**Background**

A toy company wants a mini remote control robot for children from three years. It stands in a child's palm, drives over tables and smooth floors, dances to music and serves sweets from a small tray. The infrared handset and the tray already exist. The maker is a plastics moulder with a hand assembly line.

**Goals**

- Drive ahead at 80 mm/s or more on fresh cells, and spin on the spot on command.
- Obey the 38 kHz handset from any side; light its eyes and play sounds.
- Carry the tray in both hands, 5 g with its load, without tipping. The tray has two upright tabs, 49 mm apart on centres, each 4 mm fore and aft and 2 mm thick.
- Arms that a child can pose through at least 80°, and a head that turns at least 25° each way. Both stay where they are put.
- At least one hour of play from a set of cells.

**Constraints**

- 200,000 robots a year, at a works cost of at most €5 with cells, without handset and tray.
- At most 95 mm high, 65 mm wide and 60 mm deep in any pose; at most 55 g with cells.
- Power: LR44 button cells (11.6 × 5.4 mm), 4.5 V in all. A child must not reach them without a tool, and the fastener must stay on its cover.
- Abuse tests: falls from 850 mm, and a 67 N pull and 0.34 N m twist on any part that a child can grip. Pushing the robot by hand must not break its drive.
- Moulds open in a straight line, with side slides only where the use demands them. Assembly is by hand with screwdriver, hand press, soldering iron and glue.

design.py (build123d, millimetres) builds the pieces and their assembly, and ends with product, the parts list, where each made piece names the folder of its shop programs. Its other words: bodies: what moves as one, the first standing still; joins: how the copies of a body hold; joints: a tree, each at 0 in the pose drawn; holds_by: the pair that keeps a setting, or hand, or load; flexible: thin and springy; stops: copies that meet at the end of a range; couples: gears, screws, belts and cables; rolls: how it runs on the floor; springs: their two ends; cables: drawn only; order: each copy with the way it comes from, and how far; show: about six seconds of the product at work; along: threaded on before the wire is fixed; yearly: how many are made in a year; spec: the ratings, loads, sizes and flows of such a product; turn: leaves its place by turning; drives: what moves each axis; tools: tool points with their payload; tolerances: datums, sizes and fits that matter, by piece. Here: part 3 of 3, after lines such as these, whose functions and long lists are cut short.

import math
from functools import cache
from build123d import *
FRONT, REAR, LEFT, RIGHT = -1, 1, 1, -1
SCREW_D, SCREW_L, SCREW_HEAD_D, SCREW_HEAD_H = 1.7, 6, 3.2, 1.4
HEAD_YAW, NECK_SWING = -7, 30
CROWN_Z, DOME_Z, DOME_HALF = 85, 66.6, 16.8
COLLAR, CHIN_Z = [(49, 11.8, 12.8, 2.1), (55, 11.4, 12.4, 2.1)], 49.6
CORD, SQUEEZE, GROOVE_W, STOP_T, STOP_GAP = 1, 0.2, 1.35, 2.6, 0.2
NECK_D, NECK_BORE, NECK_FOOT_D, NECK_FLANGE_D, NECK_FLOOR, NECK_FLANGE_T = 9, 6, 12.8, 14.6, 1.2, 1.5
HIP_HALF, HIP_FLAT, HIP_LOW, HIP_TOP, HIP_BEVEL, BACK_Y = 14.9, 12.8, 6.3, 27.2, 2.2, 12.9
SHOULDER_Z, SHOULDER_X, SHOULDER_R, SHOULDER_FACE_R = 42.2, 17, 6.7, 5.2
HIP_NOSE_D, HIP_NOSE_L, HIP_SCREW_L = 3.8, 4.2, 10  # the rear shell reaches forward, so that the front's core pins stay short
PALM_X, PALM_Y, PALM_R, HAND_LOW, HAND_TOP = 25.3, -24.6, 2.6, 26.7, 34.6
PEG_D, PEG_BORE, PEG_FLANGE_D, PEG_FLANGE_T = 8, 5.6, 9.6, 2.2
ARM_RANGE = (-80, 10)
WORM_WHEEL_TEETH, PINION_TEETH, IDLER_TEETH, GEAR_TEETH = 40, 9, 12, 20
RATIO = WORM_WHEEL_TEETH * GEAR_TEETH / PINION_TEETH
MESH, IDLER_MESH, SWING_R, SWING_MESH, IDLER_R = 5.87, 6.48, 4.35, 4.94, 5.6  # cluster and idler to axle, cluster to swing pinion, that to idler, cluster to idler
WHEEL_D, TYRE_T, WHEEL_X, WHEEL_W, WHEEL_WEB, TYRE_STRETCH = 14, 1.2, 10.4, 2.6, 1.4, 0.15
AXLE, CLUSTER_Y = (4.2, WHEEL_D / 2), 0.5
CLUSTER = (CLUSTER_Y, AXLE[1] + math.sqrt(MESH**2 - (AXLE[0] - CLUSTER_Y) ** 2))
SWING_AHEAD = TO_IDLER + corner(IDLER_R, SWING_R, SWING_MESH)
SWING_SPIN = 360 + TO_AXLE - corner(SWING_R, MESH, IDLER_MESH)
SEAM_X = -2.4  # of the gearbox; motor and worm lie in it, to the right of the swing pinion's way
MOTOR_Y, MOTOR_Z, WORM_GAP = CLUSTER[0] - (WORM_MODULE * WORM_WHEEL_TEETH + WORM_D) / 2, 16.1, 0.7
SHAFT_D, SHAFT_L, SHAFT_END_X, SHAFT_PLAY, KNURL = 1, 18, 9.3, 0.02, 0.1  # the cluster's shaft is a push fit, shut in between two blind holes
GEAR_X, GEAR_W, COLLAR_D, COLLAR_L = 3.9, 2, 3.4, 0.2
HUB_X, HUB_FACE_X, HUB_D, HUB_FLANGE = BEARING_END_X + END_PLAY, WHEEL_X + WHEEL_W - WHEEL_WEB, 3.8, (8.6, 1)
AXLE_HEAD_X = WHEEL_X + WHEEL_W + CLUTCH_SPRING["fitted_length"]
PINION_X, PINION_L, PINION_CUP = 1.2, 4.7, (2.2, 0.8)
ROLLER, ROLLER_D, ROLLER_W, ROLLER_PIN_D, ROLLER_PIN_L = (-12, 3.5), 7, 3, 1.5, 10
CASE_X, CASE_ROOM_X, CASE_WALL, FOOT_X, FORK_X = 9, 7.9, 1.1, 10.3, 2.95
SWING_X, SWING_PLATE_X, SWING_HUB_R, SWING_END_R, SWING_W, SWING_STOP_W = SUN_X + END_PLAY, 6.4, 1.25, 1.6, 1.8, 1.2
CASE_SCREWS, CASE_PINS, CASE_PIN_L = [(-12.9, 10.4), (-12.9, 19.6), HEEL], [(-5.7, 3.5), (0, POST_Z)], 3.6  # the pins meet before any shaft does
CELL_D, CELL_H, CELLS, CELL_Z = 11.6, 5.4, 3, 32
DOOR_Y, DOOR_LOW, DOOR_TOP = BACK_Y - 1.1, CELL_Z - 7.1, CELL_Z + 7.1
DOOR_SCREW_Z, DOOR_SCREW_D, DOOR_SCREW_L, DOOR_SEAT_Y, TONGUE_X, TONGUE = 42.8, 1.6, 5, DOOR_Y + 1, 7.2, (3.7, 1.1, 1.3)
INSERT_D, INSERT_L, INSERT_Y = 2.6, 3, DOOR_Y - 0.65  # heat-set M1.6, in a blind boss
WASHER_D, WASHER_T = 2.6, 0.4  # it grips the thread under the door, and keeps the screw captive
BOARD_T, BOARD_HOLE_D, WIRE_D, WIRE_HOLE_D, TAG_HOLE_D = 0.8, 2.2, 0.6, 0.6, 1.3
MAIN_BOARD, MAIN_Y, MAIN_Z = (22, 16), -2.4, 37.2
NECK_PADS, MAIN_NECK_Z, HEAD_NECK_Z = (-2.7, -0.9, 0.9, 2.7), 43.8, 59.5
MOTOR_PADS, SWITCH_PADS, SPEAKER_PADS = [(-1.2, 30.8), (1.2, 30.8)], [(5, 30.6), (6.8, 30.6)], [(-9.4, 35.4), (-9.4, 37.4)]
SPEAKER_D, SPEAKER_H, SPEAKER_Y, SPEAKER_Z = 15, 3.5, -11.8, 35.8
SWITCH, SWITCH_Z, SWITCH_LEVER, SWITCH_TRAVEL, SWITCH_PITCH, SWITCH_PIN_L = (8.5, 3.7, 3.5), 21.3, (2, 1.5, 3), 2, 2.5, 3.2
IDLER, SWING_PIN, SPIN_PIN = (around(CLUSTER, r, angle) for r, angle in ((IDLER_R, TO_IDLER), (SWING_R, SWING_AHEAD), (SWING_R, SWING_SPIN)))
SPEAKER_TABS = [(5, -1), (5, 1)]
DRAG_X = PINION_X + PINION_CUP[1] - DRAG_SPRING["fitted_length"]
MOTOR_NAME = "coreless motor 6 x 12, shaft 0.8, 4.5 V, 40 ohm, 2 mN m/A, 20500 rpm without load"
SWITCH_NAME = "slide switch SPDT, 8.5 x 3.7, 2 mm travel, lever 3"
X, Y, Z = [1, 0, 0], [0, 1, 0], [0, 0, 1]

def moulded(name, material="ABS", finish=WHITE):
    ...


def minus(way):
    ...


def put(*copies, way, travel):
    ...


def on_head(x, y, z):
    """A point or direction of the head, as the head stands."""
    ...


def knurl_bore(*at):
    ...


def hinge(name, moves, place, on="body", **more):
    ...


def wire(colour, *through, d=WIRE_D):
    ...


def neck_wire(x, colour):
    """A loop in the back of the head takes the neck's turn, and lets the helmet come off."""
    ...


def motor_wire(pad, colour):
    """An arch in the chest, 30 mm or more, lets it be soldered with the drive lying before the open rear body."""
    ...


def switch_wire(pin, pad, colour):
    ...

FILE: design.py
def speaker_wire(tab, pad, colour):
    """The only leads between the shells. They run over the magnet and hang in a loop in the waist: 50 mm or more, so that the shells lie open side by side."""
    y, r, x, back = SPEAKER_Y + 2.6, 5.9 - 0.6 * tab[1], -8.1 + 0.5 * tab[1], -5.5
    return wire(colour, ("body", [tab[0], y - 0.3, SPEAKER_Z + tab[1]], [0.35 - 0.5 * tab[1], 0.2, 0.7]), ("body", [0, y, SPEAKER_Z + r], minus(X)), ("body", [x, y, 33], minus(Z)),
                ("body", [x, y, 22.5], minus(Z)), ("body", [x, (y + back) / 2, 20.6], Y), ("body", [x, back, 22.5], Z),
                ("body", [pad[0], back - 0.5 + 0.4 * tab[1], pad[1] - 2.6], Z), ("body", [pad[0], MAIN_Y - BOARD_T, pad[1]], Y))


def wheel_steps(k, out):
    """Spring, wheel and hub go on the axle, that through its bearing, and the gear on its tail."""
    return [
        {"group": f"rim {k}", "steps": [put(f"Wheel-{k}", way=out, travel=10), put(f"Tyre-{k}", way=out, travel=10)]},
        {"group": f"axle {k}", "steps": [put(f"Axle-{k}", way=out, travel=20), *[put(copy, way=minus(out), travel=20) for copy in (f"Clutch spring-{k}", f"@rim {k}", f"Wheel hub-{k}")]]},
        put(f"@axle {k}", way=out, travel=20),
        put(f"Wheel gear-{k}", way=minus(out), travel=20),
    ]


HEAD_BACK = on_head(0, 1, 0)
# Before the gearbox is shut, the worm, all teeth, shafts and pins get a light grease for plastics (NLGI 1). The clutches stay dry
DRIVE_STEPS = [
    put("Gearbox left-1", way=X, travel=30),
    *wheel_steps(1, X),
    put("Cluster shaft-1", way=minus(X), travel=25),
    {"group": "idler", "steps": [put("Gear pin-2", way=minus(X), travel=10), put("Pinion-2", way=X, travel=10)]},
    {"group": "swing", "steps": [put("Gear pin-1", way=minus(X), travel=10), *[put(copy, way=X, travel=10) for copy in ("Drag spring-1", "Pinion-1", "Swing arm-1")]]},
    {"group": "motor", "steps": [put("Motor can-1", "Motor shaft-1", way=Z, travel=20), put("Worm-1", way=minus(Z), travel=10)]},
    put("@idler", way=minus(X), travel=20),
    put("@swing", way=minus(X), travel=25),
    put("Cluster gear-1", way=minus(X), travel=30),
    put("@motor", way=minus(X), travel=20),
    put("Roller pin-1", way=minus(X), travel=20),
    put("Roller-1", way=minus(X), travel=20),
    {"group": "right half", "steps": [put("Gearbox right-1", way=minus(X), travel=30), *wheel_steps(2, minus(X))]},
    put("@right half", way=minus(X), travel=30),
    put(*[f"Gearbox screw-{k + 1}" for k in range(len(CASE_SCREWS))], way=minus(X), travel=25),
]
FACE_STEPS = [
    put("Helmet front-1", way=minus(HEAD_BACK), travel=20),
    put("Visor-1", way=HEAD_BACK, travel=30),
    {"group": "eyes", "steps": [put("Head board-1", way=HEAD_BACK, travel=10), put("Eye-1", "Eye-2", way=minus(HEAD_BACK), travel=10), put("Infrared receiver-1", way=HEAD_BACK, travel=10)]},
    put("@eyes", way=HEAD_BACK, travel=30),
]

product = {
    "name": "Mini remote control toy robot",
    "yearly": 200000,
    "pieces": {
        **moulded("Front body"), **moulded("Rear body"), **moulded("Left pod"), **moulded("Right pod"), **moulded("Left arm", "PC"), **moulded("Right arm", "PC"),
        **moulded("Helmet front"), **moulded("Helmet rear"), **moulded("Cell door", "acetal (POM)"), **moulded("Gearbox left"), **moulded("Gearbox right"),
        **moulded("Visor", "PC", "#0a0c14 smoked clear"),
        **moulded("Worm", "acetal (POM)"), **moulded("Cluster gear", "acetal (POM)"), **moulded("Swing arm", "acetal (POM)"), **moulded("Pinion", "acetal (POM)"),
        **moulded("Wheel gear", "acetal (POM)"), **moulded("Wheel hub", "acetal (POM)"), **moulded("Wheel", "acetal (POM)"), **moulded("Roller", "acetal (POM)", "black plastic"),
        **moulded("Tyre", "rubber NR", "black rubber"),
        "Gear pin": {"folder": "gear_pin", "material": "stainless steel 304", "finish": "stainless steel"},
        "Axle": {"folder": "axle", "material": "stainless steel 304", "finish": "stainless steel"},
        "Drag spring": {"folder": "drag_spring", "material": "stainless steel 304", "finish": "stainless steel"},
        "Clutch spring": {"folder": "clutch_spring", "material": "stainless steel 304", "finish": "stainless steel"},
        "Cell contact": {"folder": "cell_contact", "material": "stainless spring steel 301", "finish": "nickel", "flexible": True},
        "Main board": {"folder": "main_board", "material": "FR4", "finish": "green"},
        "Head board": {"folder": "head_board", "material": "FR4", "finish": "black"},
        "Motor can": {"bought": MOTOR_NAME, "material": "steel, nickel plated", "finish": "nickel", "grams": 1.33},
        "Motor shaft": {"bought": MOTOR_NAME, "material": "stainless steel", "finish": "steel", "grams": 0.07},
        "Switch body": {"bought": SWITCH_NAME, "material": "zinc steel", "finish": "zinc steel", "grams": 0.24},
        "Switch lever": {"bought": SWITCH_NAME, "material": "pom", "finish": "black plastic", "grams": 0.04},
        "Speaker": {"bought": "small loudspeaker 15 x 3.5, 32 ohm, 0.25 W", "material": "zinc steel", "finish": "zinc steel", "grams": 1.2},
        "Eye": {"bought": "LED 3", "finish": "#1e50ff plastic"},
        "Infrared receiver": {"bought": "infrared receiver 38 kHz, TSOP38438, 2.0 to 5.5 V", "material": "epoxy", "finish": "black plastic", "grams": 0.3},
        "Cell": {"bought": "alkaline button cell LR44, 1.5 V, 0.12 Ah", "material": "steel, nickel plated", "finish": "nickel", "grams": 1.95},
        "Roller pin": {"bought": f"ISO2338 {ROLLER_PIN_D}x{ROLLER_PIN_L}"},
        "Cluster shaft": {"bought": f"ISO2338 {SHAFT_D}x{SHAFT_L}"},
        **{f"{use} screw": {"bought": f"TAPPING {SCREW_D}x{SCREW_L}"} for use in ("Head", "Gearbox", "Pod", "Body")},
        "Hip screw": {"bought": f"TAPPING {SCREW_D}x{HIP_SCREW_L}"},
        "Door screw": {"bought": f"ISO7045 M1.6x{DOOR_SCREW_L}"},
        "Door washer": {"bought": f"nylon retaining washer for M1.6, {WASHER_D} x {WASHER_T}", "material": "nylon", "finish": "white plastic", "grams": 0.002,
                        "threads": [{"male": False, "d": DOOR_SCREW_D, "pitch": 0.35, "from": [0, 0, 0], "to": [0, 0, WASHER_T]}]},
        "Shoulder ring": {"bought": f"ORING {PEG_D}x{CORD}"},
        "Neck ring": {"bought": f"ORING {NECK_D}x{CORD}"},
        "Door nut": {"bought": f"INSERT M{DOOR_SCREW_D}x{INSERT_L}"},
    },
    "bodies": {
        "body": ["Front body-1"],
        "head": ["Helmet front-1", "Helmet rear-1", "Visor-1", "Head board-1", "Eye-1", "Eye-2", "Infrared receiver-1", "Head screw-1", "Head screw-2"],
        "left arm": ["Left arm-1"],
        "right arm": ["Right arm-1"],
        "rotor": ["Motor shaft-1", "Worm-1"],
        "cluster": ["Cluster gear-1"],
        "swing arm": ["Swing arm-1", "Gear pin-1", "Drag spring-1"],
        "swing pinion": ["Pinion-1"],
        "idler": ["Pinion-2"],
        # a wheel turns with its hub unless it is forced
        **{f"{side} wheel": [f"{piece}-{k}" for piece in ("Axle", "Wheel gear", "Wheel hub", "Wheel", "Tyre", "Clutch spring")] for k, side in ((1, "left"), (2, "right"))},
        "roller": ["Roller-1"],
        "switch lever": ["Switch lever-1"],
    },

    "joins": [
        ["Worm-1", "Motor shaft-1", "press"], ["Gear pin-1", "Swing arm-1", "press"], ["Gear pin-2", "Gearbox left-1", "press"],
        *[[f"Axle-{k}", f"{other}-{k}", "press"] for k in (1, 2) for other in ("Wheel gear", "Wheel hub")],
        *[[f"Wheel-{k}", f"Tyre-{k}", "press"] for k in (1, 2)],  # each tyre is stretched over a rib
        ["Speaker-1", "Front body-1", "glue"],
        *[[copy, "Rear body-1", "press"] for copy in ("Switch body-1", "Door nut-1", "Cell contact-1", "Cell contact-2")],
        *[[f"Cell contact-{k}", "Main board-1", "solder"] for k in (1, 2)],
        *[[part, "Head board-1", "solder"] for part in ("Eye-1", "Eye-2", "Infrared receiver-1")],
    ],
    "tolerances": {
        "Wheel gear": knurl_bore(0, 0, GEAR_W / 2),
        "Wheel hub": knurl_bore(0, 0, (HUB_FACE_X - HUB_X) / 2),
        "Swing arm": knurl_bore(SWING_R, 0, SWING_PLATE_X - SWING_X),
        "Gearbox left": knurl_bore((CASE_ROOM_X + CASE_X) / 2, *IDLER),
    },
    "joints": [
        hinge("right wheel", "right wheel", AXLE),
        hinge("left wheel", "left wheel", AXLE),
        hinge("cluster", "cluster", CLUSTER),
        {"name": "motor", "type": "hinge", "on": "body", "moves": "rotor", "at": [SEAM_X, MOTOR_Y, MOTOR_Z], "axis": Z},
        # no hand sets the swing: the cluster carries the braked pinion to one stop or the other, and the teeth's force keeps it there
        hinge("swing", "swing arm", CLUSTER, range=[0, SWING_SPIN - SWING_AHEAD], holds_by="load"),
        hinge("swing pinion", "swing pinion", SWING_PIN, on="swing arm"),
        hinge("idler", "idler", IDLER),
        hinge("roller", "roller", ROLLER),
        *[hinge(f"{side} shoulder", f"{side} arm", (0, SHOULDER_Z), range=list(ARM_RANGE), holds_by=[f"Shoulder ring-{k}", f"{side.title()} arm-1"]) for k, side in ((1, "left"), (2, "right"))],
        {"name": "neck", "type": "hinge", "on": "body", "moves": "head", "at": [0, 0, CHIN_Z], "axis": Z, "range": [-NECK_SWING - HEAD_YAW, NECK_SWING - HEAD_YAW], "holds_by": ["Neck ring-1", "Helmet front-1"]},
        {"name": "switch", "type": "slide", "on": "body", "moves": "switch lever", "at": [0, BACK_Y, SWITCH_Z], "axis": X, "range": [0, SWITCH_TRAVEL]},
    ],
    "stops": [
        {"joint": "swing", "at": 0, "between": ["Swing arm-1", "Gearbox left-1"]},
        {"joint": "swing", "at": SWING_SPIN - SWING_AHEAD, "between": ["Swing arm-1", "Gearbox left-1"]},
        *[{"joint": f"{side} shoulder", "at": end, "between": [f"{side.title()} arm-1", "Rear body-1"]} for side in ("left", "right") for end in ARM_RANGE],
        *[{"joint": "neck", "at": s * NECK_SWING - HEAD_YAW, "between": ["Helmet rear-1", "Rear body-1"]} for s in (-1, 1)],
    ],
    "couples": [
        {"follows": "cluster", "drive": "motor", "ratio": 1 / WORM_WHEEL_TEETH, "between": ["Cluster gear-1", "Worm-1"]},
        {"follows": "right wheel", "drive": "cluster", "ratio": -PINION_TEETH / GEAR_TEETH, "between": ["Wheel gear-2", "Cluster gear-1"]},
        # The next three hold while it runs ahead. While the arm swings, its pinion rolls round the cluster;
        # in reverse it has left the idler, and turns the left wheel's gear itself at the same ratio the other way
        {"follows": "swing pinion", "drive": "cluster", "ratio": -PINION_TEETH / IDLER_TEETH, "between": ["Pinion-1", "Cluster gear-1"]},
        {"follows": "idler", "drive": "swing pinion", "ratio": -1, "between": ["Pinion-2", "Pinion-1"]},
        {"follows": "left wheel", "drive": "idler", "ratio": -IDLER_TEETH / GEAR_TEETH, "between": ["Wheel gear-1", "Pinion-2"]},
    ],
    "springs": [
        {"copy": "Drag spring-1", "from": ["swing arm", [DRAG_X, *SWING_PIN]], "to": ["swing pinion", [PINION_X + PINION_CUP[1], *SWING_PIN]]},
        *[{"copy": f"Clutch spring-{k}", "from": [f"{side} wheel", [s * (WHEEL_X + WHEEL_W), *AXLE]], "to": [f"{side} wheel", [s * AXLE_HEAD_X, *AXLE]]} for k, side, s in ((1, "left", LEFT), (2, "right", RIGHT))],
    ],
    "rolls": {"along": minus(Y), "wheels": [["right wheel", "Tyre-2"], ["left wheel", "Tyre-1"], ["roller", "Roller-1"]], "driven_by": "right wheel"},
    # The motor's friction takes 5 mA. Rated is 35 mA; peak is the stall at 80% duty on fresh cells, 70 mA. The controller ramps it in 0.15 s, so that the robot doesn't rock.
    "drives": [{"joint": "motor", "by": ["Motor can-1", "Motor shaft-1"], "rated": 0.00006, "peak": 0.00013, "speed": 75000}],
    "tools": [{"on": f"{name} arm-1", "at": [s * PALM_X, PALM_Y - 5, HAND_TOP], "payload_kg": 0.0025} for name, s in (("Left", LEFT), ("Right", RIGHT))],
    # Supply: one rail from three LR44 cells (4.5 V, 9 ohm together) through their contacts and a diode against reversed cells (0.3 V); the slide switch cuts its plus by two red wires.
    # The cells' own resistance limits a short to 0.5 A, so there is no fuse. Running with sound and eyes takes 0.04 A and leaves 3.8 V.
    # At worst, with the motor blocked at full duty and the speaker on (28 ohm in all), it takes 0.11 A and leaves 3.2 V; 2.7 V at 1.3 V a cell, and 2.1 V on spent ones (1.1 V, 4 ohm each).
    # The receiver works from 2.0 V and the controller from 1.8 V.
    # Motor, 0.09 A at most: a bridge of four transistors on the main board, by the red and the blue wire. The worm holds the wheels, so there is no brake; nor is there an encoder.
    # Speaker, 0.04 A at most: one transistor on the main board, by the two white wires. All leads are soldered, as in toys of this kind, with the front body off.
    # Neck wires: red and black feed the head board, yellow takes the infrared receiver's signal to the controller, and blue lights the eyes (5 mA) by a transistor on the main board.
    "cables": [
        *[neck_wire(x, colour) for x, colour in zip(NECK_PADS, ("red", "black", "yellow", "blue"))],
        *[motor_wire(pad, colour) for pad, colour in zip(MOTOR_PADS, ("red", "blue"))],
        *[switch_wire(pin, pad, "red") for pin, pad in zip((0, SWITCH_PITCH), SWITCH_PADS)],
        *[speaker_wire(tab, pad, "white") for tab, pad in zip(SPEAKER_TABS[::-1], SPEAKER_PADS)],
    ],
    "order": [
        put("Rear body-1", way=Y, travel=20),
        put("Door nut-1", way=Y, travel=20),
        put("Cell contact-1", "Cell contact-2", way=Y, travel=25),
        put("Switch body-1", "Switch lever-1", way=minus(Y), travel=20),
        put("Main board-1", way=minus(Y), travel=15),
        {"group": "drive", "steps": DRIVE_STEPS},
        put("@drive", way=minus(Y), travel=40),
        # the three O-rings go on from the end, but are stretched over their flanges to do so
        {"group": "left arm", "steps": [put("Left arm-1", way=X, travel=10), put("Shoulder ring-1", way=minus(X), travel=10)]},
        {"group": "right arm", "steps": [put("Right arm-1", way=minus(X), travel=10), put("Shoulder ring-2", way=X, travel=10)]},
        put("@left arm", way=minus(Y), travel=20),
        put("@right arm", way=minus(Y), travel=20),
        {"group": "front", "steps": [put("Front body-1", way=minus(Y), travel=20), put("Speaker-1", way=Y, travel=25)]},
        put("@front", way=minus(Y), travel=40),
        put("Body screw-1", "Body screw-2", "Hip screw-1", "Hip screw-2", way=Y, travel=30),
        put("Left pod-1", way=X, travel=25),
        put("Right pod-1", way=minus(X), travel=25),
        put("Pod screw-1", way=X, travel=25),
        put("Pod screw-2", way=minus(X), travel=25),
        put("Neck ring-1", way=Z, travel=10),
        {"group": "face", "steps": FACE_STEPS},
        put("@face", way=minus(HEAD_BACK), travel=40),
        put("Helmet rear-1", way=HEAD_BACK, travel=35),
        put("Head screw-1", "Head screw-2", way=HEAD_BACK, travel=30),
        *[put(f"Cell-{k + 1}", way=Y, travel=20) for k in range(CELLS)],
        # washer and screw are really put on the door first, and stay on it when it is opened
        put("Door washer-1", way=Y, travel=10),
        {"put": ["Cell door-1"], "turn": {"at": [0, BACK_Y, DOOR_LOW], "axis": minus(X), "angle": 15}, "path": [[0, 0.2, 1], [0, 15, 1]]},
        put("Door screw-1", way=Y, travel=15),
    ],
    "show": [
        {"move": {"switch": SWITCH_TRAVEL}, "seconds": 0.3},
        {"light": True, "seconds": 0.4},
        {"move": {"motor": -540 * RATIO}, "seconds": 1.5},
        {"move": {"left shoulder": -70, "right shoulder": -70, "neck": 30}, "seconds": 1.2},
        {"move": {"left shoulder": 0, "right shoulder": 0, "neck": -15}, "seconds": 1.2},
        {"move": {"motor": -1080 * RATIO, "neck": 0}, "seconds": 1.5},
    ],
    "spec": {"size": [None, None, CROWN_Z], "grams": 40, "volts": 4.5},
}
